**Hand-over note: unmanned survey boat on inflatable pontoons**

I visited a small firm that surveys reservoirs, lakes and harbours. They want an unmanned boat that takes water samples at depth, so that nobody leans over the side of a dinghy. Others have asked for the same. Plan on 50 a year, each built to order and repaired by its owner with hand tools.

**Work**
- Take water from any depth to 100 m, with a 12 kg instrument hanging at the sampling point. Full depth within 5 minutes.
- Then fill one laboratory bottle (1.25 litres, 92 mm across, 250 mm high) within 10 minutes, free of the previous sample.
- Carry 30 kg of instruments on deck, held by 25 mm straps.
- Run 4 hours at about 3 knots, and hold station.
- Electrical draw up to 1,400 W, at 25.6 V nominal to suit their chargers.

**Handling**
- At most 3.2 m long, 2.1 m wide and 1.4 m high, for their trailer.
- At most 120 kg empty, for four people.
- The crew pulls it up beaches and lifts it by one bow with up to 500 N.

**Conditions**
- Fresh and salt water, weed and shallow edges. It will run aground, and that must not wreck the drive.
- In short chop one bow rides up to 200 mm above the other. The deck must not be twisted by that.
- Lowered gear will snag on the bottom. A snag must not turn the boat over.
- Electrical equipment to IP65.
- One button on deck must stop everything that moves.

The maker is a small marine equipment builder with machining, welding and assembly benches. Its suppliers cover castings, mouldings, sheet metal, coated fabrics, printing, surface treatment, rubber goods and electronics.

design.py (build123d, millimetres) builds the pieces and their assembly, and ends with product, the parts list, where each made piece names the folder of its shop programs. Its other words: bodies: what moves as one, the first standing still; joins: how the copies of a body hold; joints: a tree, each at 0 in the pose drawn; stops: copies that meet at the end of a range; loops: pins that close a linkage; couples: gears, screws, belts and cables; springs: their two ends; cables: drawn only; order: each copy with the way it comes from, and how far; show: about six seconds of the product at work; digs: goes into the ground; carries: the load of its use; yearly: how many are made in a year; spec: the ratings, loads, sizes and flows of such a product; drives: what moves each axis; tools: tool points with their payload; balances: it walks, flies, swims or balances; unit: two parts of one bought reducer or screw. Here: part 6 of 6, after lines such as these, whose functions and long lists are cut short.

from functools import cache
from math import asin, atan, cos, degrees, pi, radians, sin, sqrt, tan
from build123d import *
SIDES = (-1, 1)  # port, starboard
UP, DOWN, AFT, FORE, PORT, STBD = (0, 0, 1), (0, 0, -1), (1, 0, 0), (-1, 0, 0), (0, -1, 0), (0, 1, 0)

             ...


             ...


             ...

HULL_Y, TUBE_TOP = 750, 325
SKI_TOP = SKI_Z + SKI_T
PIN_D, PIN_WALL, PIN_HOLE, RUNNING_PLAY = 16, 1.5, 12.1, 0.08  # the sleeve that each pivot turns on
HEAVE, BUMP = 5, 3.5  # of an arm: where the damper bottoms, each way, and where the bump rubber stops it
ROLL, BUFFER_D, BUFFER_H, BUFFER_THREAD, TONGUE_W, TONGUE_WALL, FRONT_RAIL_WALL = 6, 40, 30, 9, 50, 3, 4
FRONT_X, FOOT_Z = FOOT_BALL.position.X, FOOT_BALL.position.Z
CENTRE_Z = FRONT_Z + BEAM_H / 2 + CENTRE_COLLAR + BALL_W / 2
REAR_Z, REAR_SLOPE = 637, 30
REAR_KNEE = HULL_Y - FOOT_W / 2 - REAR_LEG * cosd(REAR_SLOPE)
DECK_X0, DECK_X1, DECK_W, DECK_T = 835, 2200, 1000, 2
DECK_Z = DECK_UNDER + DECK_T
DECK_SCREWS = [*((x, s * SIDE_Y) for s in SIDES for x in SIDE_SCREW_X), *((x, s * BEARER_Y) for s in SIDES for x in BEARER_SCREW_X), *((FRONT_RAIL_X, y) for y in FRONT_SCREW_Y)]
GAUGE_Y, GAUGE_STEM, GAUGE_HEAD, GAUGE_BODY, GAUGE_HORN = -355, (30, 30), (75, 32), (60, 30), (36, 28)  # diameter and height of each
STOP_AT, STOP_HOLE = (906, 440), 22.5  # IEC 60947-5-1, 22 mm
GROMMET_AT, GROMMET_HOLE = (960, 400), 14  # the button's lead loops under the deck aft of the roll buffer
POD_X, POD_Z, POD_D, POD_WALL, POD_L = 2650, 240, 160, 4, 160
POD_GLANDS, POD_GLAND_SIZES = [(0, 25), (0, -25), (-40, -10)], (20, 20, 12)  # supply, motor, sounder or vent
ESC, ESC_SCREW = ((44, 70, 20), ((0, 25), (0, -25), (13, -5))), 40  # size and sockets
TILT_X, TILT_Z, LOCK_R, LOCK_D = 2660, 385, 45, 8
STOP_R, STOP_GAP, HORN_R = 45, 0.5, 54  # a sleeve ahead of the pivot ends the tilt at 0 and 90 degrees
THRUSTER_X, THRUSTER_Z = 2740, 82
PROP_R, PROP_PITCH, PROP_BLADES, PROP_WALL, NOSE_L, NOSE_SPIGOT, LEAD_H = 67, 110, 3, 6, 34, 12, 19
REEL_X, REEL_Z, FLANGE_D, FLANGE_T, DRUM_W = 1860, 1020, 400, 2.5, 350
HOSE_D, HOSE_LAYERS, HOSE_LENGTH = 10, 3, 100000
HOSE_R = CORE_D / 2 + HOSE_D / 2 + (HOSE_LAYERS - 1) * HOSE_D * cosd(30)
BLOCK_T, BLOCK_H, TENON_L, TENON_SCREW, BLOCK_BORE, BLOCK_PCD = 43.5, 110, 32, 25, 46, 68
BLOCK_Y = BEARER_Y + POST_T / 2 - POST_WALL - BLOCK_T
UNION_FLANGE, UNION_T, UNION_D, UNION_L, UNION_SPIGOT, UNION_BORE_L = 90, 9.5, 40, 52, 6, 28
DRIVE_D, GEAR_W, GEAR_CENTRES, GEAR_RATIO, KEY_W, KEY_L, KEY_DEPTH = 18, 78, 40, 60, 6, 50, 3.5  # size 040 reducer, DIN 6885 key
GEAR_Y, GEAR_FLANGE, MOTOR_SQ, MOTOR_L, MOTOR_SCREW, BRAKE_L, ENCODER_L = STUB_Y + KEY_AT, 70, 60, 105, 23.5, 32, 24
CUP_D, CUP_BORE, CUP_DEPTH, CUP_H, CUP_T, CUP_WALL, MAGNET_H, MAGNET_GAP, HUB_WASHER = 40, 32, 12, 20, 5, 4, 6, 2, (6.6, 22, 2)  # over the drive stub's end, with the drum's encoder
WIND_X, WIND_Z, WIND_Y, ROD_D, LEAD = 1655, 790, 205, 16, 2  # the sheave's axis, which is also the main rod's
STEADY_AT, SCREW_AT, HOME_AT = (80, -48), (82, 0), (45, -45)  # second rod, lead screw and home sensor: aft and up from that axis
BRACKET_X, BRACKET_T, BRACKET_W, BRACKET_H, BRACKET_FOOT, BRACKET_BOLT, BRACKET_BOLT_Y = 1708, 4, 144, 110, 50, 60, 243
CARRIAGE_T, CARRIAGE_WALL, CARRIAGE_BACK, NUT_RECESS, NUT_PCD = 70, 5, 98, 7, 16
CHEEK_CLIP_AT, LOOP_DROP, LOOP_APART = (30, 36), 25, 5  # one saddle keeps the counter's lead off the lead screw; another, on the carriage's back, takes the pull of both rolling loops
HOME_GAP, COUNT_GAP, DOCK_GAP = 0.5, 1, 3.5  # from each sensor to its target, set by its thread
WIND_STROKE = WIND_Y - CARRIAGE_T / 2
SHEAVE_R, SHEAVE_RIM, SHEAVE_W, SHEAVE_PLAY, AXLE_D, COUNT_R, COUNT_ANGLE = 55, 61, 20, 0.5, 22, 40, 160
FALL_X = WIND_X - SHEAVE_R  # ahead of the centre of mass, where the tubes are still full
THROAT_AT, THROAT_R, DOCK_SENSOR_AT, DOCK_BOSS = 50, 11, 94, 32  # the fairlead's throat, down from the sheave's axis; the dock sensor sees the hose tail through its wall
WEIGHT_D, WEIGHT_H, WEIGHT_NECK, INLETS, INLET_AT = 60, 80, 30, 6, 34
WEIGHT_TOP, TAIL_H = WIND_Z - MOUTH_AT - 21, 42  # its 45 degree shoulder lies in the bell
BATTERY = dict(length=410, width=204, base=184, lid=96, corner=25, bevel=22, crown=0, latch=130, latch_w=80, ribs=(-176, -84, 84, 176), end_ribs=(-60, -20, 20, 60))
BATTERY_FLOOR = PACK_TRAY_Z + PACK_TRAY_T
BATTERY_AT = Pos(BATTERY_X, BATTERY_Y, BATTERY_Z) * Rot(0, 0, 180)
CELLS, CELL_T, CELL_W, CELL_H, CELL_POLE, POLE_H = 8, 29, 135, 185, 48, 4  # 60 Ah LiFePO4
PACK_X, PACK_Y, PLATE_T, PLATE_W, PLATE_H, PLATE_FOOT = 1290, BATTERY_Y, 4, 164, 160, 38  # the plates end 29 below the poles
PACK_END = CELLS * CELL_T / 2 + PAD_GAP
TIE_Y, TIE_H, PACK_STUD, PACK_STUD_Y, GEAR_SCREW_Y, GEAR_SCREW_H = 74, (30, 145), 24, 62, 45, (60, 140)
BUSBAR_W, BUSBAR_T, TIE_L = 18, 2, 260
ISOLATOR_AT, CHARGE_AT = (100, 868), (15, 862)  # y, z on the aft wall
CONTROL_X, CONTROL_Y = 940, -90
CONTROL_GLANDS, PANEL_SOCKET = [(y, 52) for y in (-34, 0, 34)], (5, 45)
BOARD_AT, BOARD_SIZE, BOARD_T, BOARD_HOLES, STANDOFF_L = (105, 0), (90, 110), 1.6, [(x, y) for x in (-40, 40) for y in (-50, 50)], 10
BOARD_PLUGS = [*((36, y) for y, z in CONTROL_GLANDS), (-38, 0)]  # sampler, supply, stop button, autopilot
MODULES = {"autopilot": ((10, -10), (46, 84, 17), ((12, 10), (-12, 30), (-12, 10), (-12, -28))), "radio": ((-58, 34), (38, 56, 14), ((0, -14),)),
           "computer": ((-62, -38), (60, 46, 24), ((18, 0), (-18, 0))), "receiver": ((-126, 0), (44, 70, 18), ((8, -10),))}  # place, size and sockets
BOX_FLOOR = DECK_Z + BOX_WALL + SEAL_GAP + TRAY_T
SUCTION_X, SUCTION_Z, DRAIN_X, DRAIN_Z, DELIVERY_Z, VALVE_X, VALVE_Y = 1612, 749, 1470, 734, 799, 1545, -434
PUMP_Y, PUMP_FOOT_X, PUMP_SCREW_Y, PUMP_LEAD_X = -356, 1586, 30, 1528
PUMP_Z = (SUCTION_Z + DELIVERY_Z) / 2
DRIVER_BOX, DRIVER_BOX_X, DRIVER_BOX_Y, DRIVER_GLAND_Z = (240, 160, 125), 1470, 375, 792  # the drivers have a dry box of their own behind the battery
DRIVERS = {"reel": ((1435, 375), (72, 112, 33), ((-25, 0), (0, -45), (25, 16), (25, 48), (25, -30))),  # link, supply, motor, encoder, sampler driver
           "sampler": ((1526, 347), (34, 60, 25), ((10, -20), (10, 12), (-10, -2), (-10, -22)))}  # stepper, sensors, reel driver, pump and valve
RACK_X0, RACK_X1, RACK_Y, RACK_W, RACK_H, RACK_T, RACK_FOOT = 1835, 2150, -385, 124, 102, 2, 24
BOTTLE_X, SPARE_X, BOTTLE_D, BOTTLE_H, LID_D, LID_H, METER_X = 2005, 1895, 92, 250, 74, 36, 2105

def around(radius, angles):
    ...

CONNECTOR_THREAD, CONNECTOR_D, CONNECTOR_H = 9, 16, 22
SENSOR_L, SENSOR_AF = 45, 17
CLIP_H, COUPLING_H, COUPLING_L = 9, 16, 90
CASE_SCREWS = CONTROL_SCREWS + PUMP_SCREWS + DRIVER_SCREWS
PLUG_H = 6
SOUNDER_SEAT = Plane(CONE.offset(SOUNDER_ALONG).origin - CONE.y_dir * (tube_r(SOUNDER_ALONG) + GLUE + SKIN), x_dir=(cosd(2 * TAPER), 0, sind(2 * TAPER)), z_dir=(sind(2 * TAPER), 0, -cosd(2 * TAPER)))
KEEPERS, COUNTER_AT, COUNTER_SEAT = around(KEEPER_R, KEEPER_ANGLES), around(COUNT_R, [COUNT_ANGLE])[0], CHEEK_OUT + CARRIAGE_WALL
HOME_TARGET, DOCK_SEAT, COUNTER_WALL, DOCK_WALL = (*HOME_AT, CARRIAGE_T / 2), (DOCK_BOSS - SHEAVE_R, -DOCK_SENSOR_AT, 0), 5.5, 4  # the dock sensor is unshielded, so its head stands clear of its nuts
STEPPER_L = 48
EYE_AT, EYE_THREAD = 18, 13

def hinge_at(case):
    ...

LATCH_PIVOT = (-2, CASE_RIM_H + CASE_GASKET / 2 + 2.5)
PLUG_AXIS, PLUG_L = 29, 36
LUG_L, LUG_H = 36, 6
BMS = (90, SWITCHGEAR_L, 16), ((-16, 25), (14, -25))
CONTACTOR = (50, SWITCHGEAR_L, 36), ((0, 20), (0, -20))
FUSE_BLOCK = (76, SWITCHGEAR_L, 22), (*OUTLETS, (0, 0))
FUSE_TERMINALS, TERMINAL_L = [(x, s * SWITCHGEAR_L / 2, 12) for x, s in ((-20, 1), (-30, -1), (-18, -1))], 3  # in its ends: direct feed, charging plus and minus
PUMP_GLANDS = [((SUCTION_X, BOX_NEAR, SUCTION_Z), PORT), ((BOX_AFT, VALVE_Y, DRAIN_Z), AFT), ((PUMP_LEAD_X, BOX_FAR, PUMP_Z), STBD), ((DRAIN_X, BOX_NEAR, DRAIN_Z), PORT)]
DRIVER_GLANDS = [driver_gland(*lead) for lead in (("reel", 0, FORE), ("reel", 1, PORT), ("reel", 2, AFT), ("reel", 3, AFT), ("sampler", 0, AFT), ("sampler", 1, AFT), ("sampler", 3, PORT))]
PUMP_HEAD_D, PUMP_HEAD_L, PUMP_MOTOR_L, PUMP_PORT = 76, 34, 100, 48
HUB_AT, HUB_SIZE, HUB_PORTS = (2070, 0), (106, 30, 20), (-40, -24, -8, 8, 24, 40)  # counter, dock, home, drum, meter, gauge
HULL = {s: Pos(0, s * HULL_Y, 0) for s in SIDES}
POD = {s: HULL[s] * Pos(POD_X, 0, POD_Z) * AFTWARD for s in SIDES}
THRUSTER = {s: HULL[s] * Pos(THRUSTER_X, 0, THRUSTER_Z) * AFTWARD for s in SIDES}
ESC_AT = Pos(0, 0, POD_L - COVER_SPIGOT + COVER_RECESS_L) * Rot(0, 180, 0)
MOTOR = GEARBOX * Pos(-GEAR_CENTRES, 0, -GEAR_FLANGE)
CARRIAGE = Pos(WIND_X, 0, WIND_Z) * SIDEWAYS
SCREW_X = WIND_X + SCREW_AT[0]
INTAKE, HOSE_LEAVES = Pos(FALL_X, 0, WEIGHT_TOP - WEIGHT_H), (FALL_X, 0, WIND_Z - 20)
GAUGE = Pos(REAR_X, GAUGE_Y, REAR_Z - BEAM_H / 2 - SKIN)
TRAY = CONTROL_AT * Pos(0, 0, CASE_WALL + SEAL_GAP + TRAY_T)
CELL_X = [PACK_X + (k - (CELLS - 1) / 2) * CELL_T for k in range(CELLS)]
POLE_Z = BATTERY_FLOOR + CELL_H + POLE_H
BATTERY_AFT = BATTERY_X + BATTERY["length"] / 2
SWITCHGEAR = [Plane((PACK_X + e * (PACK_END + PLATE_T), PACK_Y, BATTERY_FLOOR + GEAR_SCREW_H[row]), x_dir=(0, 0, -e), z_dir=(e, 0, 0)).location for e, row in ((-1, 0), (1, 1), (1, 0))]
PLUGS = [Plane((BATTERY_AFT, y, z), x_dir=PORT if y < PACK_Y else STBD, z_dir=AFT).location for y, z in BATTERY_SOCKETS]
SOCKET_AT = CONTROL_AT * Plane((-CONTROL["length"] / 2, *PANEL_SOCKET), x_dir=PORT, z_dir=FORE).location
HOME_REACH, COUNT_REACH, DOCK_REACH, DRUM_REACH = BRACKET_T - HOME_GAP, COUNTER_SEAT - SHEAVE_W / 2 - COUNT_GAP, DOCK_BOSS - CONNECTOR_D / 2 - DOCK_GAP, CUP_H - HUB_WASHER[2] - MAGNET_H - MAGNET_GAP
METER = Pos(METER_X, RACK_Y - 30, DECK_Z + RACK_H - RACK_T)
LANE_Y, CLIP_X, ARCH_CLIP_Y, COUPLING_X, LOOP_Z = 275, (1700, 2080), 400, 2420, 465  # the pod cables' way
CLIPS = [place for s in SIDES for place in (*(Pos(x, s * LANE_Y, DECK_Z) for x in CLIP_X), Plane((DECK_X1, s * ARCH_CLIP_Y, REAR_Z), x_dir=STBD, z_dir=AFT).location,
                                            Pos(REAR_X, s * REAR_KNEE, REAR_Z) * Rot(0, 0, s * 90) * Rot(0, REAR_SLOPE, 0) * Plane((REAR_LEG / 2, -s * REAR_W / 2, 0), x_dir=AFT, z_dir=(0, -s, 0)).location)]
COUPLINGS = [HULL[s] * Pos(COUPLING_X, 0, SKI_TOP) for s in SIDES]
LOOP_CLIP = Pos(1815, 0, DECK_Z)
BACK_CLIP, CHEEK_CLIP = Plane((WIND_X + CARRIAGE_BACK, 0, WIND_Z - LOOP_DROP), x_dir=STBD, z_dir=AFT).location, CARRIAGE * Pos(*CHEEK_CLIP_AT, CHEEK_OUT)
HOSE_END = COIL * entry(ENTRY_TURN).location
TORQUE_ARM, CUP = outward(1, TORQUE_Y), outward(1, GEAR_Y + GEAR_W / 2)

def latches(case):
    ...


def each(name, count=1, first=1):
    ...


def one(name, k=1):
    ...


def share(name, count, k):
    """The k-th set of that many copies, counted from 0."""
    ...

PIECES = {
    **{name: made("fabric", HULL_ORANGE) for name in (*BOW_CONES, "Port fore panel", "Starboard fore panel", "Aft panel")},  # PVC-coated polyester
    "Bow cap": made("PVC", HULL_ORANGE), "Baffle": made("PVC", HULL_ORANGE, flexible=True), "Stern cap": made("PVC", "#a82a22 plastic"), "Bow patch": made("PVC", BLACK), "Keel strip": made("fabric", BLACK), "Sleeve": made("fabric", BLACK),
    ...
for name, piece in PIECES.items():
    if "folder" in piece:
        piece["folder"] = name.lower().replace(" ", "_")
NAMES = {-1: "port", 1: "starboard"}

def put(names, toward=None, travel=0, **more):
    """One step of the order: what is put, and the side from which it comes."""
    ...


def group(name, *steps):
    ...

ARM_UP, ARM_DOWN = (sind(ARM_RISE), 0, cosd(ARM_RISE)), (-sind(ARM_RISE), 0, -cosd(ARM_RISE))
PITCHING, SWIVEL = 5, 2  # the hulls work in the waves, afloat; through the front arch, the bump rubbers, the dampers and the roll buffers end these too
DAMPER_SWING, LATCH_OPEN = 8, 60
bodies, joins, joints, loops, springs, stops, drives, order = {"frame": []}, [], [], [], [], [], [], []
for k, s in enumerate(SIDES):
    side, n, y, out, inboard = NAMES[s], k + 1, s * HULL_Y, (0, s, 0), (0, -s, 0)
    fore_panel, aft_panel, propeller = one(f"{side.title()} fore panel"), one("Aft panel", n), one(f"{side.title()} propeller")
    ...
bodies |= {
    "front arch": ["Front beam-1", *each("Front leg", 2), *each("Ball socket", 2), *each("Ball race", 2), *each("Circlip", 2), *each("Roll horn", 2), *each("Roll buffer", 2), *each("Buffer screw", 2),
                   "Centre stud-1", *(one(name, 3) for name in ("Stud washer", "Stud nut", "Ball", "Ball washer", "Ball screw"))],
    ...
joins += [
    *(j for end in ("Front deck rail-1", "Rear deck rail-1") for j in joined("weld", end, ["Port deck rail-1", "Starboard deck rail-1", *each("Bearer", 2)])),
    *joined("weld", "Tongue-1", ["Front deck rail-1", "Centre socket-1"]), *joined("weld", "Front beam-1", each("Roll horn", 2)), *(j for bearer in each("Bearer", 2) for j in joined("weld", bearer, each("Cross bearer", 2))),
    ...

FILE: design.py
joints += [
    {"name": "arch", "type": "ball", "on": "frame", "moves": "front arch", "at": [FRONT_X, 0, CENTRE_Z], "axis": UP, "range": {"tilt": [-ROLL, ROLL], "lean": [-ROLL, ROLL], "turn": [-SWIVEL, SWIVEL]}, "holds_by": "load"},
    {"name": "reel", "type": "hinge", "on": "frame", "moves": "drum", "at": [REEL_X, 0, REEL_Z], "axis": STBD},  # the drum encoder, zeroed at the dock, keeps it between there and five last turns
    {"name": "reel rotor", "type": "hinge", "on": "frame", "moves": "reel rotor", "at": list(MOTOR.position), "axis": UP},
    {"name": "level wind", "type": "slide", "on": "frame", "moves": "carriage", "at": [WIND_X, 0, WIND_Z], "axis": STBD, "range": [-WIND_STROKE, WIND_STROKE]},  # it follows the drum encoder, so a slip of the limiter doesn't put it out of step
    {"name": "lead screw", "type": "hinge", "on": "frame", "moves": "lead screw", "at": [SCREW_X, 0, WIND_Z], "axis": PORT},
    {"name": "sheave", "type": "hinge", "on": "carriage", "moves": "sheave", "at": [WIND_X, 0, WIND_Z], "axis": PORT},
    {"name": "intake", "type": "cord", "on": "carriage", "moves": "intake", "at": list(HOSE_LEAVES), "axis": DOWN, "range": [0, HOSE_LENGTH]},
    {"name": "pump", "type": "hinge", "on": "frame", "moves": "pump rotor", "at": [SUCTION_X, PUMP_Y, PUMP_Z], "axis": AFT},
    {"name": "battery lid", "type": "hinge", "on": "frame", "moves": "battery lid", "at": list((BATTERY_AT * Pos(0, *hinge_at(BATTERY))).position), "axis": FORE, "range": [0, 110],
     "after": {"aft latch": LATCH_OPEN, "fore latch": LATCH_OPEN}, "holds_by": ["Battery latch-1", "Battery case-1"]},
    *({"name": name, "type": "hinge", "on": "battery lid", "moves": name, "at": list((BATTERY_AT * place * Pos(0, *LATCH_PIVOT)).position), "axis": FORE, "range": [0, LATCH_OPEN], "holds_by": [*bodies[name], "Battery case-1"]}
      for name, place in zip(("aft latch", "fore latch"), latches(BATTERY)))]
drives += [
    # 0.95 N m x 60 x 0.55. Hauling or braked, the limiter slips at 40 N m, which is 225 N on the top layer and 250 N on the lowest, and lets a snagged hose run;
    # the controller cuts the thrusters when the drum's encoder and the motor's disagree, and stops paying out when the hose counter shows a slack hose
    {"joint": "reel", "by": ["Reel stator-1", "Reel rotor-1"], "rated": 31, "peak": 40, "speed": 150, "brake": True},
    {"joint": "level wind", "by": ["Stepper-1", "Lead screw-1"], "rated": 240, "peak": 350, "speed": 20, "brake": False},  # 0.38 N m x 2 pi / 2 mm x 0.3, and two thirds of it
    {"joint": "pump", "by": ["Pump case-1", "Pump rotor-1"], "rated": 0.6, "peak": 1.2, "speed": 900, "brake": False}]


def socket_steps(n):
    return [put([one("Ball race", n), one("Ball", n)], DOWN, 60), put(one("Circlip", n), DOWN, 60)]


def mount_steps(k, tray, travel):
    """The k-th case's spacers and seals, and the tray that lies on them."""
    return [put(share("Case spacer" if k < 2 else "Box spacer", 4, k % 2), UP, travel), put(share("Tray seal", 4, k), UP, travel), put(f"@{tray}", UP, travel)]


order += [
    group("front arch", put("Front beam-1"), *(put(one(name, k + 1), (0, s, 0), 80) for name in ("Front leg", "Ball socket") for k, s in enumerate(SIDES)), put(each("Roll horn", 2), DOWN, 120), *socket_steps(1), *socket_steps(2),
          put(each("Roll buffer", 2), UP, 60), put(each("Buffer screw", 2), DOWN, 120), put("Centre stud-1", UP, 90), put("Stud washer-3", DOWN, 160), put("Stud nut-3", DOWN, 160)),
    group("rear arch", put("Rear beam-1"), *(put(one(name, k + 1), (0, s, 0), 80) for name in ("Rear leg", "Rear foot") for k, s in enumerate(SIDES)),
          put(["Swivel bush-1", "Swivel bush-3"], DOWN, 30), put(["Swivel bush-2", "Swivel bush-4"], UP, 180), put("Gauge nut-1", DOWN, 30)),
    group("deck plate", put("Deck plate-1"), put(each("Deck nut", 8), DOWN, 20), put("Grommet-1", UP, 20), put("Stop button-1", UP, 60), put("Stop button nut-1", DOWN, 60)),
    group("deck", put("Front deck rail-1"), put(each("Bearer", 2), UP, 80), put("Rear deck rail-1", AFT, 60), put("Port deck rail-1", PORT, 60), put("Starboard deck rail-1", STBD, 60),
          put(each("Cross bearer", 2), UP, 60), put("Tongue-1", FORE, 40), put("Centre socket-1", FORE, 40), *socket_steps(3),
          put(each("Knob nut", 2), PORT, 30), put(each("Knob nut", 2, 3), STBD, 30),
          *(put(share("Knob", 2, k) + share("Knob stud", 2, k), (0, s, 0), 30) for k, s in enumerate(SIDES)), put("@deck plate", UP, 200), put(each("Deck screw", len(DECK_SCREWS)), UP, 120)),
    *(group(f"flange {k + 1}", put(flange), put(share("Flange nut", 4, k), (0, -s, 0), 20)) for k, (s, flange) in enumerate(zip(SIDES, ("Reel flange-1", "Drive flange-1")))),
    group("water stub", put("Water stub-1"), put(["Bearing inner ring-1", "Bearing outer ring-1"], PORT, 90), put("Hose connector-1", STBD, 30), put(each("Union seal", 2), PORT, 40)),  # a sleeve presses each bearing on by its inner ring
    group("drive stub", put("Drive stub-1"), put(["Bearing inner ring-2", "Bearing outer ring-2"], STBD, 150)),
    group("gearmotor", put(["Reducer housing-1", "Reducer hub-1", "Worm wheel-1", *each("Limiter lining", 2), "Limiter disc-1", "Worm-1"]), put(["Reel stator-1", "Reel rotor-1", "Reel brake-1", "Reel encoder-1"], DOWN, 60),
          put(each("Motor screw", 4), DOWN, 190), put("Worm screw-1", AFT, 100), put("Torque arm-1", PORT, 20), put(each("Reducer screw", 4), PORT, 30)),
    *(group(f"{NAMES[s]} stand", put(one("Post foot", k + 1)), put(one("Post", k + 1), UP, 30), put(one("Bearing block", k + 1), UP, 60), put(share("Tenon screw", 2, k), (0, s, 0), 40),
            *([put("Torque nut-1", STBD, 40)] if s > 0 else [])) for k, s in enumerate(SIDES)),
    group("drum encoder", put("Encoder cup-1"), put("Sensor nut-3", PORT, 30), put("Drum encoder-1", STBD, 30)),
    # the hose's end is drawn in through the notch and out through the port flange's centre, and is coupled to the water stub before that is screwed on
    group("reel", put("Drum core-1"), put("@flange 1", PORT, 30), put("@flange 2", STBD, 30), put("@water stub", PORT, 60), put("@drive stub", STBD, 30),
          put(each("Stub screw", 4), PORT, 110), put(each("Stub screw", 4, 5), STBD, 170), put("Hose coil-1", in_place="wound"), put("Hose tie-1", in_place="tied"), put("@port stand", PORT, 130), put("@starboard stand", STBD, 180), put("Key-1", UP, 220),
          put("@gearmotor", STBD, 110), put("Torque screw-1", STBD, 110), put("Hub washer-1", STBD, 20), put("Hub screw-1", STBD, 30),
          put("@drum encoder", STBD, 30), put(each("Cup washer", 4), STBD, 40), put(each("Cup screw", 4), STBD, 40), put("Union-1", PORT, 60), put(each("Union screw", 4), PORT, 80)),
    group("sheave", put("Sheave-1"), put(each("Target", 4, 2), PORT, 20)),
    group("carriage", put("Carriage-1"), put("Target-1", PORT, 20), put("Lead nut-1", PORT, 40), put(each("Lead nut screw", 2), PORT, 40),
          put("Sensor nut-1", path=[[0, 12, 0], [0, 0, 90]]), put("Sensor nut-2", path=[[-26, 0, 0], [0, 0, -70]]), put("@sheave", UP, 160), put("Sheave sleeve-1", PORT, 90),
          put(each("Keeper spacer", 2), (-cosd(50), 0, sind(50)), 80), put(each("Keeper washer", 2), STBD, 70), put(each("Keeper bolt", 2), STBD, 90), put(each("Keeper washer", 2, 3), PORT, 50),
          put([*each("Keeper nut", 2), "Hose counter-1"], PORT, 50), put("Dock sensor-1", AFT, 140), put("Loop clip-2", AFT, 30), put("Loop clip-3", PORT, 50)),
    group("port bracket", put("Port wind bracket-1"), put(["Screw bush-1", "Home sensor-1"], PORT, 70), put(each("Bush screw", 4), STBD, 30)),
    group("level wind", put("Starboard wind bracket-1"), put(["Stepper-1", "Lead screw-1"], STBD, 450), put(each("Stepper screw", 4), PORT, 440), put(each("Guide rod", 2), FORE, 140), put(each("Rod screw", 2, 3), STBD, 70),
          put("@carriage", PORT, 290), put("@port bracket", PORT, 80), put(each("Rod screw", 2), PORT, 70)),
    group("intake", put("Intake weight-1"), put("Hose tail-1", UP, 30), put("Eye bolt-1", DOWN, 30)),
    *(group(f"end plate {k + 1}", put(one("End plate", k + 1)), put(one("Cell pad", k + 1), (-e, 0, 0), 20), put(gear, (e, 0, 0), 60), put(screws, (e, 0, 0), 70))
      for k, (e, gear, screws) in enumerate(((-1, ["Battery management-1"], each("Switchgear screw", 2)), (1, ["Contactor-1", "Fuse block-1"], each("Switchgear screw", 4, 3))))),
    group("stack", put("@end plate 1"), *(put(cell, AFT, 40) for cell in each("Cell", CELLS)), put("@end plate 2", AFT, 40), put(each("Tie rod", 4), AFT, 320), put(each("Tie nut", 4), FORE, 60), put(each("Tie nut", 4, 5), AFT, 60)),
    group("pack", put("Pack tray-1"), put(each("Pack stud", 4), DOWN, 30), put(share("Tray nut", 4, 0), UP, 20), put("@stack", UP, 40), put(each("Pack washer", 4, 5), UP, 210), put(each("Pack nut", 4), UP, 210),
          put([*each("Busbar", CELLS - 1), "Minus lug-1", "Main fuse-1"], UP, 30), put(each("Pole screw", 2 * CELLS), UP, 40)),
    group("battery", put("Battery case-1"), put([*each("Battery socket", 4), "Isolator-1", "Charging socket-1"], AFT, 60), put([*each("Battery socket nut", 5), "Isolator nut-1"], path=[[-45, 0, 0], [0, 0, 170]]),
          *mount_steps(0, "pack", 220), put(each("Pack washer", 4), DOWN, 20), put(each("Battery foot", 4), DOWN, 40),
          put("Battery gasket-1", UP, 60), put(["Battery lid-1", *each("Battery latch", 2)], UP, 80), put("Hinge pin-1", AFT, 180), put("Hinge pin-2", FORE, 180)),
    group("control tray", put("Control tray-1"), put(each("Standoff", 4), DOWN, 20), put(share("Tray nut", 4, 1), UP, 20), put(["Control board-1", "Autopilot-1", "Radio modem-1", "Payload computer-1", "Satellite receiver-1"], UP, 40),
          put(each("Board screw", 4) + each("Module screw", 8), UP, 50)),
    group("control", put("Control case-1"), *mount_steps(1, "control tray", 120), put(each("Gland", 3), STBD, 40), put(each("Gland nut", 3), path=[[0, -12, 0], [0, 0, 80]]),
          put("Socket gasket-1", PORT, 30), put("Socket plate-1", PORT, 30), put("Service socket-1", PORT, 40), put("Socket nut-1", path=[[0, 14, 0], [0, 0, 80]])),
    group("pump tray", put("Pump tray-1"), put(share("Tray nut", 4, 2), UP, 20), put("Sample valve-1", UP, 60), put(["Pump case-1", "Pump rotor-1"], UP, 60), put(each("Pump tray screw", 4), UP, 120)),
    group("driver tray", put("Driver tray-1"), put(share("Tray nut", 4, 3), UP, 20), put(["Reel driver-1", "Sampler driver-1"], UP, 60), put(each("Driver screw", 4), UP, 60)),
    *(group(f"{name.lower()} box", put(one(f"{name} box")), *mount_steps(k, f"{name.lower()} tray", 140), *(put(one("Gland", j), out, 40) for j, (point, out) in enumerate(glands, first)),
            *(put(one("Gland nut", j), path=[list(Vector(out) * -9), [0, 0, 120]]) for j, (point, out) in enumerate(glands, first)))
      for name, k, glands, first in (("Pump", 2, PUMP_GLANDS, 4), ("Driver", 3, DRIVER_GLANDS, 4 + len(PUMP_GLANDS)))),
    group("rack", put("Bottle rack-1"), put(["Flow meter-1", "Meter head-1"], DOWN, 150), put(each("Meter screw", 2), UP, 50)),
    group("bottle", put("Bottle-1"), put("Bottle cap-1", UP, 40)),

    put(["@port hull", "@starboard hull"]), put("@front arch", ARM_UP, 120), put(each("Ball washer", 2), ARM_UP, 220), put(each("Ball screw", 2), ARM_UP, 220),
    put("@rear arch", UP, 200), put(each("Swivel washer", 2), UP, 250), put(each("Swivel screw", 2), UP, 250), put(each("Swivel cap", 2), UP, 250), put("@deck", UP, 200), put("Ball washer-3", UP, 180), put("Ball screw-3", UP, 180),
    put(each("Arch spacer", 4), DOWN, 200), put(each("Arch bolt", 4), UP, 220), put(each("Arch washer", 4), DOWN, 100), put(each("Arch nut", 4), DOWN, 100),
    put([c for k in range(2) for c in share("Cable clip", 4, k)[:2]] + ["Sensor hub-1", "Loop clip-1"], UP, 150), put([c for k in range(2) for c in share("Cable clip", 4, k)[2:4]], AFT, 700),
    put("@level wind", UP, 200), put(each("Bracket screw", 4), UP, 200), put("@reel", UP, 200), put(each("Post spacer", 4), DOWN, 120), put(each("Post bolt", 4), UP, 550), put(each("Post washer", 4), DOWN, 100), put(each("Post nut", 4), DOWN, 100),
    put("Hose connector-2", PORT, 700), put("@intake", DOWN, 300), put(["Gauge head-1", "Gauge body-1", "Gauge horn-1"], DOWN, 200),
    put("@battery", UP, 550), put(each("Pack screw", 4), DOWN, 100), put(["@control", "@pump box", "@driver box"], UP, 550), put(each("Tray screw", len(CASE_SCREWS)), DOWN, 100),
    put(each("Battery plug", 2), path=[[16, 0, 0], [0, 0, 500]]), put(each("Battery plug", 2, 3), path=[[16, 0, 0], [0, 0, 500]]),
    put("Control gasket-1", UP, 450), put("Control lid-1", UP, 450), put("Hinge pin-3", PORT, 800), put("Hinge pin-4", STBD, 950), put(each("Control latch", 2), FORE, 900),
    put(["Pump box lid-1", "Driver box lid-1"], UP, 450), put(each("Lid screw", 8), UP, 450), put("@rack", UP, 550), put(each("Rack screw", 4), UP, 550), put("@bottle", UP, 550)]


def lead(d, finish, body, *corners):
    """A cable or tube along straight runs, bent at 3.4 diameters; a name among the corners is the body that carries those after it."""
    stops = []
    for corner in corners:
        if isinstance(corner, str):
            body = corner
        else:
            stops.append((body, Vector(corner)))
    runs = [(b - a).normalized() for (_, a), (_, b) in zip(stops, stops[1:])]
    through = [[stops[0][0], list(stops[0][1]), list(runs[0])]]
    for (body, point), before, after in zip(stops[1:], runs, runs[1:]):
        reach = 3.4 * d * tand(before.get_angle(after) / 2)
        through += [[body, list(point - before * reach), list(before)], [body, list(point + after * reach), list(after)]] if reach > 0.5 else [[body, list(point), list(before)]]
    return {"d": d, "finish": finish, "through": through + [[stops[-1][0], list(stops[-1][1]), list(runs[-1])]]}


def within(place, *points):
    return [(place * Pos(*point)).position for point in points]


def socket(place, module, k):
    """Where a lead leaves the k-th socket of a module."""
    size, sockets = module[-2:]
    return (place * Pos(*sockets[k], size[2] + PLUG_H)).position


def level(point, z):
    return (point.X, point.Y, z)


def jumper(d, a, b, z):
    """From one upright socket to another, over the height z."""
    return lead(d, WIRE, "frame", a, level(a, z), level(b, z), b)


def in_case(name, k):
    return socket(TRAY * Pos(*MODULES[name][0]), MODULES[name], k)


def in_box(name, k):
    return socket(Pos(*DRIVERS[name][0], BOX_FLOOR), DRIVERS[name], k)


WIRE, RED, TUBE = "black rubber", "red plastic", "#ece8f0 plastic"
ON_DECK, OVER, GLAND_Z = DECK_Z + 4, DECK_Z + 20, DECK_Z + CONTROL_GLANDS[0][1]
BOARD_PLUG = within(TRAY * Pos(*BOARD_AT, STANDOFF_L + BOARD_T + 6), *BOARD_PLUGS)
FUSED = [socket(SWITCHGEAR[2], FUSE_BLOCK, k) for k in range(5)]
FEED, *CHARGING = within(SWITCHGEAR[2], *((x, y + TERMINAL_L * y / abs(y), z) for x, y, z in FUSE_TERMINALS))
HUB_PORT = [Vector(HUB_AT[0] + x, HUB_AT[1], DECK_Z + HUB_SIZE[2] + 8) for x in HUB_PORTS]
LUG_Y, LUG_Z, BESIDE_BMS, BEHIND_ARCH, POD_GAP = PACK_Y + CELL_POLE, POLE_Z + LUG_H, 1118, DECK_X1 + CLIP_H, POD_X - 14
RISER_X, ENCODER_Z, UNION_Y, TAP_Z = 1700, MOTOR.position.Z - MOTOR_L - BRAKE_L, -BLOCK_Y - BLOCK_T - UNION_L, POLE_Z + 17
PLUGGED = [within(place, (PLUG_L, 0, PLUG_AXIS))[0] for place in PLUGS]
SIGNAL_POLE = 6.5  # from the axis of a battery socket
BMS_PORT = [socket(SWITCHGEAR[0], BMS, k) for k in range(2)]
TAP_X = [CELL_X[0] + 6.5, *(x + CELL_T / 2 for x in CELL_X[:-1]), CELL_X[-1] - 6.5]  # on the minus lug, each busbar and the main fuse's lug


def bus_link(a, b):
    """A twisted pair inside the battery case, between the signal poles of two neighbouring sockets."""
    pole = (b.position - a.position).normalized() * SIGNAL_POLE
    return lead(3, WIRE, "frame", *(point + pole for point in within(a, (0, 0, -16), (0, 0, -30))), *(point - pole for point in within(b, (0, 0, -30), (0, 0, -16))))


def to_driver(name, k):
    """The last two corners of a lead that comes in through the driver box's wall."""
    return level(in_box(name, k), DRIVER_GLAND_Z), in_box(name, k)


def from_driver(name, k, x):
    """Out through the driver box's aft wall, as far as x."""
    return *reversed(to_driver(name, k)), (x, in_box(name, k).Y, DRIVER_GLAND_Z)


def rolling_loop(side, port):
    """From the saddle on the carriage's back round a loop that rolls along the deck with it, and aft to the sensor hub."""
    x, bend, lane = WIND_X + CARRIAGE_BACK + CLIP_H, side * 105, side * LOOP_APART / 2
    top = WIND_Z - LOOP_DROP + lane
    return (x, -side * 24, top), (x, side * 30, top), "frame", (x, bend, top), (x, bend, ON_DECK), (x, lane, ON_DECK), *within(LOOP_CLIP, (-12, lane, CLIP_H), (12, lane, CLIP_H)), (1980, lane, DECK_Z + CLIP_H), *to_hub(port, lane)


def to_hub(port, y):
    z = HUB_PORT[port].Z + 16 + 6 * port
    return (HUB_PORT[port].X - 40, y, z), level(HUB_PORT[port], z), HUB_PORT[port]

# Supply rails
#   pack, 25.6 V 60 Ah, 80 A terminal fuse: cells - main fuse - isolator - contactor - fuse block, and back through the battery management (16 mm2 wire and flat copper links 3 x 10)
#   sensing: nine 0.5 mm2 wires to the battery management, from the minus pole (B0), the seven busbars and the plus pole ahead of the main fuse (B8, which also feeds the board)
#   24 V switched by the contactor: 40 A to each pod's speed controller (2 x 6 mm2 and a CAN pair), 20 A to the reel driver and on to the sampler driver (2 x 2.5 mm2)
#   24 V direct, from the isolator to the fuse block in a 16 mm2 wire of its own: 20 A to the charging socket (29.2 V 15 A, isolator on; two single 4 mm2 cores, 1 W/m each), and
#   5 A to the control board, whose converter gives 5 V 3 A to autopilot, radio modem, payload computer and satellite receiver
# Loads and inputs
#   thruster stators, 35 A peak: speed controllers, 3 x 2.5 mm2; echo sounder: the port speed controller's CAN socket
#   both speed controllers: CAN from the autopilot, through the control board and its supply lead; twisted pairs of 2 x 0.34 mm2 link that lead's socket to both pods' sockets, and each controller ends the bus with 120 ohms
#   reel motor, 13 A peak: reel driver, 4 x 1.5 mm2; its brake and encoder: the same driver's brake output and encoder input, 8 x 0.34 mm2
#   level wind stepper 1.7 A, pump 0.8 A and sample valve 0.2 A: sampler driver
#   home sensor, flow meter, hose counter, dock sensor, drum encoder and freeboard gauge, all good for the rail's 20 to 29.2 V: its inputs, through the sensor hub, 10 x 0.14 mm2
#   contactor coil: 2 x 0.5 mm2 to the signal poles of the control case's socket, behind the 5 A fuse
#   both drivers: RS-485 from the control board; the stop button lies in series with the contactor's coil and the board's switch, so it cuts every drive and lets the brake fall in
cables = [
    lead(8, WIRE, "frame", (CELL_X[0] - LUG_L + 8, LUG_Y, LUG_Z), (BESIDE_BMS, LUG_Y, LUG_Z), (BESIDE_BMS, BMS_PORT[0].Y, BMS_PORT[0].Z), BMS_PORT[0]),
    lead(8, WIRE, "frame", BMS_PORT[1], (BESIDE_BMS, BMS_PORT[1].Y, BMS_PORT[1].Z), (BESIDE_BMS, PACK_Y, TAP_Z + 8), (1480, PACK_Y, TAP_Z + 8), (1480, PACK_Y, FUSED[4].Z), FUSED[4]),
    lead(8, RED, "frame", (CELL_X[-1] + LUG_L - 8, LUG_Y, LUG_Z), (1455, LUG_Y, LUG_Z), (1455, *ISOLATOR_AT), (BATTERY_AFT - 32, *ISOLATOR_AT)),
    lead(3, RED, "frame", (1494, ISOLATOR_AT[0] - 11, ISOLATOR_AT[1]), (1494, *tuple(socket(SWITCHGEAR[1], CONTACTOR, 0))[1:]), socket(SWITCHGEAR[1], CONTACTOR, 0)),
    lead(3, RED, "frame", *within(SWITCHGEAR[1], (CONTACTOR[0][0] / 2, 0, 11)), *within(SWITCHGEAR[2], (-FUSE_BLOCK[0][0] / 2, 0, 11))),
    lead(8, RED, "frame", (1494, ISOLATOR_AT[0] + 11, ISOLATOR_AT[1]), (1494, PACK_Y + 90, ISOLATOR_AT[1]), (FEED.X, PACK_Y + 90, FEED.Z), FEED),
    lead(4, WIRE, "frame", socket(SWITCHGEAR[1], CONTACTOR, 1), socket(SWITCHGEAR[1], CONTACTOR, 1) + (20, 0, 0), *(point + (0, 0, SIGNAL_POLE) for point in within(PLUGS[2], (0, 0, -38), (0, 0, -16)))),
    *(lead(5, finish, "frame", start, start + (0, -30, 0), (x, CHARGE_AT[0], CHARGE_AT[1] + up), (BATTERY_AFT - 16, CHARGE_AT[0], CHARGE_AT[1] + up)) for start, finish, x, up in zip(CHARGING, (RED, WIRE), (1474, 1480), (4, -4))),
    *(lead(8, WIRE, "frame", FUSED[k], *within(place, (0, 0, -16))) for k, place in enumerate(PLUGS)),
    *(bus_link(PLUGS[a], PLUGS[b]) for a, b in ((2, 0), (0, 1))),
    *(lead(1.5, RED, "frame", (PACK_X - PACK_END - 12, lane, BATTERY_FLOOR + GEAR_SCREW_H[0] + BMS[0][0] / 2), (PACK_X - PACK_END - 12, lane, TAP_Z), (x, lane, TAP_Z), (x, y, TAP_Z), (x, y, POLE_Z + BUSBAR_T))
      for x, y, lane in ((x, PACK_Y + s * CELL_POLE, PACK_Y + s * (37 - 2 * k)) for k, x in enumerate(TAP_X) for s in [-1 if k % 2 else 1])),  # nine sense wires, B0 to B8

    lead(7, WIRE, "frame", PLUGGED[2], PLUGGED[2] + (0, -55, 0), (1470, -100, ON_DECK), (1070, -100, ON_DECK), (1070, 175, ON_DECK), (CONTROL_X, 175, GLAND_Z), level(BOARD_PLUG[1], GLAND_Z), BOARD_PLUG[1]),
    lead(6, WIRE, "frame", BOARD_PLUG[2], level(BOARD_PLUG[2], GLAND_Z), (STOP_AT[0], GROMMET_AT[1] - 70, GLAND_Z), (*GROMMET_AT, GLAND_Z), (*GROMMET_AT, 640), (*STOP_AT, 640), (*STOP_AT, DECK_Z - 42)),
    lead(6, WIRE, "frame", BOARD_PLUG[0], level(BOARD_PLUG[0], GLAND_Z), (BOARD_PLUG[0].X, 240, GLAND_Z), (1040, 270, ON_DECK), (1200, 270, ON_DECK), (1290, DRIVER_BOX_Y, DRIVER_GLAND_Z), *to_driver("reel", 0)),
    jumper(4, BOARD_PLUG[3], in_case("autopilot", 0), 765), jumper(3, in_case("autopilot", 1), in_case("radio", 0), 760), jumper(3, in_case("autopilot", 2), in_case("receiver", 0), 770),
    jumper(3, in_case("autopilot", 3), in_case("computer", 0), 765),
    lead(4, "blue plastic", "frame", in_case("computer", 1), level(in_case("computer", 1), 785), *within(SOCKET_AT, (0, 30, -70), (0, 0, -40), (0, 0, -14))),

    lead(9, WIRE, "frame", PLUGGED[3], PLUGGED[3] + (0, 90, 0), (in_box("reel", 1).X, 225, DRIVER_GLAND_Z), *to_driver("reel", 1)),
    lead(8, WIRE, "frame", *from_driver("reel", 2, 1660), (RISER_X, GEAR_Y, 880), (MOTOR.position.X - 28, GEAR_Y, 880)),
    lead(6, WIRE, "frame", *from_driver("reel", 3, 1660), (RISER_X + 50, 380, OVER + 10), level(MOTOR.position, OVER + 10), level(MOTOR.position, ENCODER_Z - ENCODER_L)),
    lead(3, WIRE, "frame", *within(Pos(*level(MOTOR.position, ENCODER_Z)), (0, 24, -12), (0, 42, -12), (0, 42, 18), (0, 28, 18))),
    jumper(5, in_box("reel", 4), in_box("sampler", 2), DRIVER_GLAND_Z),
    lead(6, WIRE, "frame", (PUMP_LEAD_X, PUMP_Y + 21, PUMP_Z), (PUMP_LEAD_X, -240, PUMP_Z), (PUMP_LEAD_X, -170, ON_DECK), (PUMP_LEAD_X, 170, ON_DECK), (in_box("sampler", 3).X, 240, DRIVER_GLAND_Z), *to_driver("sampler", 3)),
    jumper(3, Vector(PUMP_LEAD_X - 15, PUMP_Y, PUMP_Z + 21), Vector(VALVE_X, VALVE_Y + 36, DRAIN_Z + 13), 814),
    lead(6, WIRE, "frame", *from_driver("sampler", 0, 1660), (SCREW_X, in_box("sampler", 0).Y, WIND_Z), (SCREW_X, WIND_Y + BRACKET_T + STEPPER_L, WIND_Z)),
    lead(6, WIRE, "frame", *from_driver("sampler", 1, 1650), (RISER_X + 40, LANE_Y + 25, ON_DECK), (HUB_AT[0] - 90, LANE_Y + 25, ON_DECK), (HUB_AT[0] - 40, LANE_Y, OVER + 4), (HUB_AT[0], 180, ON_DECK),
         (HUB_AT[0], 60, DECK_Z + 10), (HUB_AT[0], HUB_SIZE[1] / 2, DECK_Z + 10)),
    lead(4, WIRE, "carriage", *within(CARRIAGE, (*COUNTER_AT, COUNTER_SEAT - COUNT_REACH + SENSOR_L), (*COUNTER_AT, 75), (COUNTER_AT[0], 46, 75), (COUNTER_AT[0], 46, 24)),
         *within(CHEEK_CLIP, (-20, 0, CLIP_H), (50, 0, CLIP_H)), *within(CARRIAGE, (CARRIAGE_BACK + CLIP_H, 15, 24)), *rolling_loop(1, 0)),
    lead(4, WIRE, "carriage", *within(CARRIAGE, (DOCK_SEAT[0] - DOCK_REACH + SENSOR_L, -DOCK_SENSOR_AT, 0), (42, -DOCK_SENSOR_AT, 0), (42, -72, -24), (42, -LOOP_DROP, -24)), *rolling_loop(-1, 1)),
    lead(4, WIRE, "frame", *within(CARRIAGE, (*HOME_AT, WIND_Y + HOME_GAP + SENSOR_L), (*HOME_AT, LANE_Y + 10)), (1980, -LANE_Y - 10, WIND_Z + HOME_AT[1]), *to_hub(2, -60)),
    lead(4, WIRE, "frame", *within(CUP, (0, 0, CUP_H - DRUM_REACH + SENSOR_L), (0, 0, 75), (-56, -20, 75), (-56, -60, -90), (-52, -225, -100)), *to_hub(3, 60)),
    lead(4, WIRE, "frame", HUB_PORT[4], level(HUB_PORT[4], 828), *within(METER, (-20, 70, 18), (0, 40, 18), (0, 15, 18))),
    lead(4, WIRE, "frame", HUB_PORT[5], level(HUB_PORT[5], 760), (DECK_X1 + 25, -60, 730), *within(GAUGE, (55, 130, -46), (70, 0, -46), (GAUGE_HEAD[0] / 2, 0, -46))),
    lead(4, WIRE, "port hull", *within(HULL[-1] * SOUNDER_SEAT.location, (50, 0, 8)), *within(HULL[-1], (2600, -38, 82), (POD_GAP - 1, -38, 82), (POD_GAP - 1, -12, 170), (POD_GAP - 1, -12, TUBE_TOP),
         *((TILT_X - STOP_R - PIN_D, -12, z) for z in (SKI_TOP, 420)), (POD_GAP + 2, POD_GLANDS[2][0], 420)), "port pod",  # its slack hangs over the stop sleeve, out of the propeller's reach
         *within(POD[-1], (*POD_GLANDS[2], -12), (*POD_GLANDS[2], 80), (-13, -5, 108)), socket(POD[-1] * ESC_AT, ESC, 2)),

    # the sample's way: intake, hose, drum, union, pump, valve, and then overboard or through the meter into the bottle
    # the first two runs and the coil on the drum are one hose
    lead(HOSE_D, WIRE, "carriage", (REEL_X - 45, 0, REEL_Z - HOSE_R), *within(CARRIAGE, *((x, y, 0) for x, y in around(SHEAVE_R + 1.5, (101, 124, 146, 169)))), HOSE_LEAVES, "intake", (FALL_X, 0, WEIGHT_TOP + 10)),
    lead(HOSE_D, WIRE, "drum", *within(HOSE_END, (0, 0, 0), (0, 0, 85)), (REEL_X, 20, REEL_Z), (REEL_X, 10 - DRUM_W / 2, REEL_Z)),
    lead(HOSE_D, TUBE, "frame", (REEL_X, UNION_Y - 10, REEL_Z), (REEL_X, -375, REEL_Z), (1870, -420, 950), (1755, -490, 842), (1680, -535, 785), (SUCTION_X, -535, SUCTION_Z), (SUCTION_X, PUMP_Y - PUMP_PORT, SUCTION_Z)),
    lead(8, TUBE, "frame", (SUCTION_X, PUMP_Y - PUMP_PORT, DELIVERY_Z), (SUCTION_X, VALVE_Y, DELIVERY_Z), (VALVE_X, VALVE_Y, DELIVERY_Z), (VALVE_X, VALVE_Y, 2 * DRAIN_Z - BOX_FLOOR)),
    lead(8, TUBE, "frame", (VALVE_X - 18, VALVE_Y, DRAIN_Z), (DRAIN_X, VALVE_Y, DRAIN_Z), (DRAIN_X, -525, DRAIN_Z), (DRAIN_X, -525, 640), (1440, -505, 590)),
    lead(8, TUBE, "frame", (VALVE_X + 18, VALVE_Y, DRAIN_Z), (1760, VALVE_Y, DRAIN_Z), (1810, -472, 720), (METER_X, -472, 720), level(METER.position, 720), *within(METER, (0, 0, -24))),
    lead(8, TUBE, "frame", *within(METER, (0, 24, -18), (0, 115, -18)), (METER_X, RACK_Y + 85, DECK_Z + BOTTLE_H + 8), (METER_X, RACK_Y, DECK_Z + BOTTLE_H + 8), (BOTTLE_X + LID_D / 2, RACK_Y, DECK_Z + BOTTLE_H + 8)),
]
for k, s in enumerate(SIDES):
    side, (aft, leg), ski = NAMES[s], (CLIPS[4 * k + j] * Pos(0, 0, CLIP_H) for j in (1, 3)), COUPLINGS[k] * Pos(0, 0, COUPLING_H)
    cables += [lead(12, WIRE, "frame", PLUGGED[k], PLUGGED[k] + (0, s * 80, 0), (PLUGGED[k].X + 10, s * LANE_Y, DECK_Z + CLIP_H), *within(aft, (60, 0, 0)), (BEHIND_ARCH + 40, s * LANE_Y, DECK_Z + CLIP_H + 24),
                    (BEHIND_ARCH, s * (LANE_Y + 40), REAR_Z), (BEHIND_ARCH, s * REAR_KNEE, REAR_Z), *within(leg, (70, 0, 0)), (2280, s * 735, 500),
                    f"{side} hull", *within(ski, (-COUPLING_L / 2 - 50, 0, 0), (-COUPLING_L / 2, 0, 0))),
               lead(12, WIRE, f"{side} hull", *within(ski, (COUPLING_L / 2, 0, 0), (COUPLING_L / 2 + 35, 0, 0)), (2550, s * HULL_Y, LOOP_Z), (POD_GAP, s * HULL_Y, LOOP_Z),  # this loop is drawn in as the pod tilts
                    f"{side} pod", *within(POD[s], (*POD_GLANDS[0], -14)), socket(POD[s] * ESC_AT, ESC, 0)),
               lead(8, WIRE, f"{side} pod", socket(POD[s] * ESC_AT, ESC, 1), *within(POD[s], (*POD_GLANDS[1], -10)), *within(THRUSTER[s], (0, LEAD_H, POD_X - 10 - THRUSTER_X), (0, LEAD_H, 0)))]

product = {
    "name": "Inflatable pontoon survey boat", "yearly": 50, "balances": True,
    "pieces": PIECES, "bodies": bodies, "joins": joins, "joints": joints, "loops": loops, "springs": springs, "stops": stops, "drives": drives, "order": order, "cables": cables,
    "couples": [{"follows": "reel rotor", "drive": "reel", "ratio": GEAR_RATIO, "between": ["Worm-1", "Worm wheel-1"], "unit": True},
                {"follows": "lead screw", "drive": "level wind", "ratio": 360 / LEAD, "between": ["Lead screw-1", "Lead nut-1"], "unit": True},
                {"follows": "intake", "drive": "reel", "ratio": radians(HOSE_R), "drum": "Hose coil-1"}],  # the top layer's ratio; the lowest pays out a tenth less
    "digs": bodies["intake"],
    "tools": [{"on": "Eye bolt-1", "at": list(INTAKE.position - (0, 0, EYE_AT)), "payload_kg": 12}],
    "show": [{"move": {"port propeller": 1440, "starboard propeller": 1440}, "seconds": 1.5, "steady": True},
             {"move": {"port suspension": -BUMP, "starboard suspension": HEAVE}, "seconds": 0.8}, {"move": {"port suspension": 0, "starboard suspension": 0}, "seconds": 0.7},
             {"move": {"reel": 130, "sheave": 419, "level wind": 170}, "seconds": 1.5}, {"move": {"pump": 900}, "seconds": 1, "steady": True}, {"move": {"reel": 0, "sheave": 0, "level wind": 0}, "seconds": 1.2}],
    "carries": [{"on": ["Deck plate-1"], "newtons": 300}],
    "spec": {"grams": 92000,
             "size": [2820, 1824, 1220], "volts": 25.6, "watts": 1400, "ip": 65, "run_hours": 4,  # at 350 W, about 3 knots
             "loads": [{"on": one("Motor base", n), "newtons": 150, "way": FORE} for n in (1, 2)] + [{"on": "Sheave-1", "newtons": 250, "way": DOWN}, {"joint": "reel", "newton_metres": 40}],
             "flows": [{"of": "water", "bar": 1, "in": [FALL_X + WEIGHT_D / 2 - 2, 0, WEIGHT_TOP - WEIGHT_H + INLET_AT], "out": [FALL_X, 0, WEIGHT_TOP + TAIL_H - 2], "bore": 4},
                       {"of": "water", "bar": 1, "in": [REEL_X, CONNECTOR_H - 2 - DRUM_W / 2, REEL_Z], "out": [REEL_X, UNION_Y - CONNECTOR_H + 2, REEL_Z], "bore": 6.5}]},
}
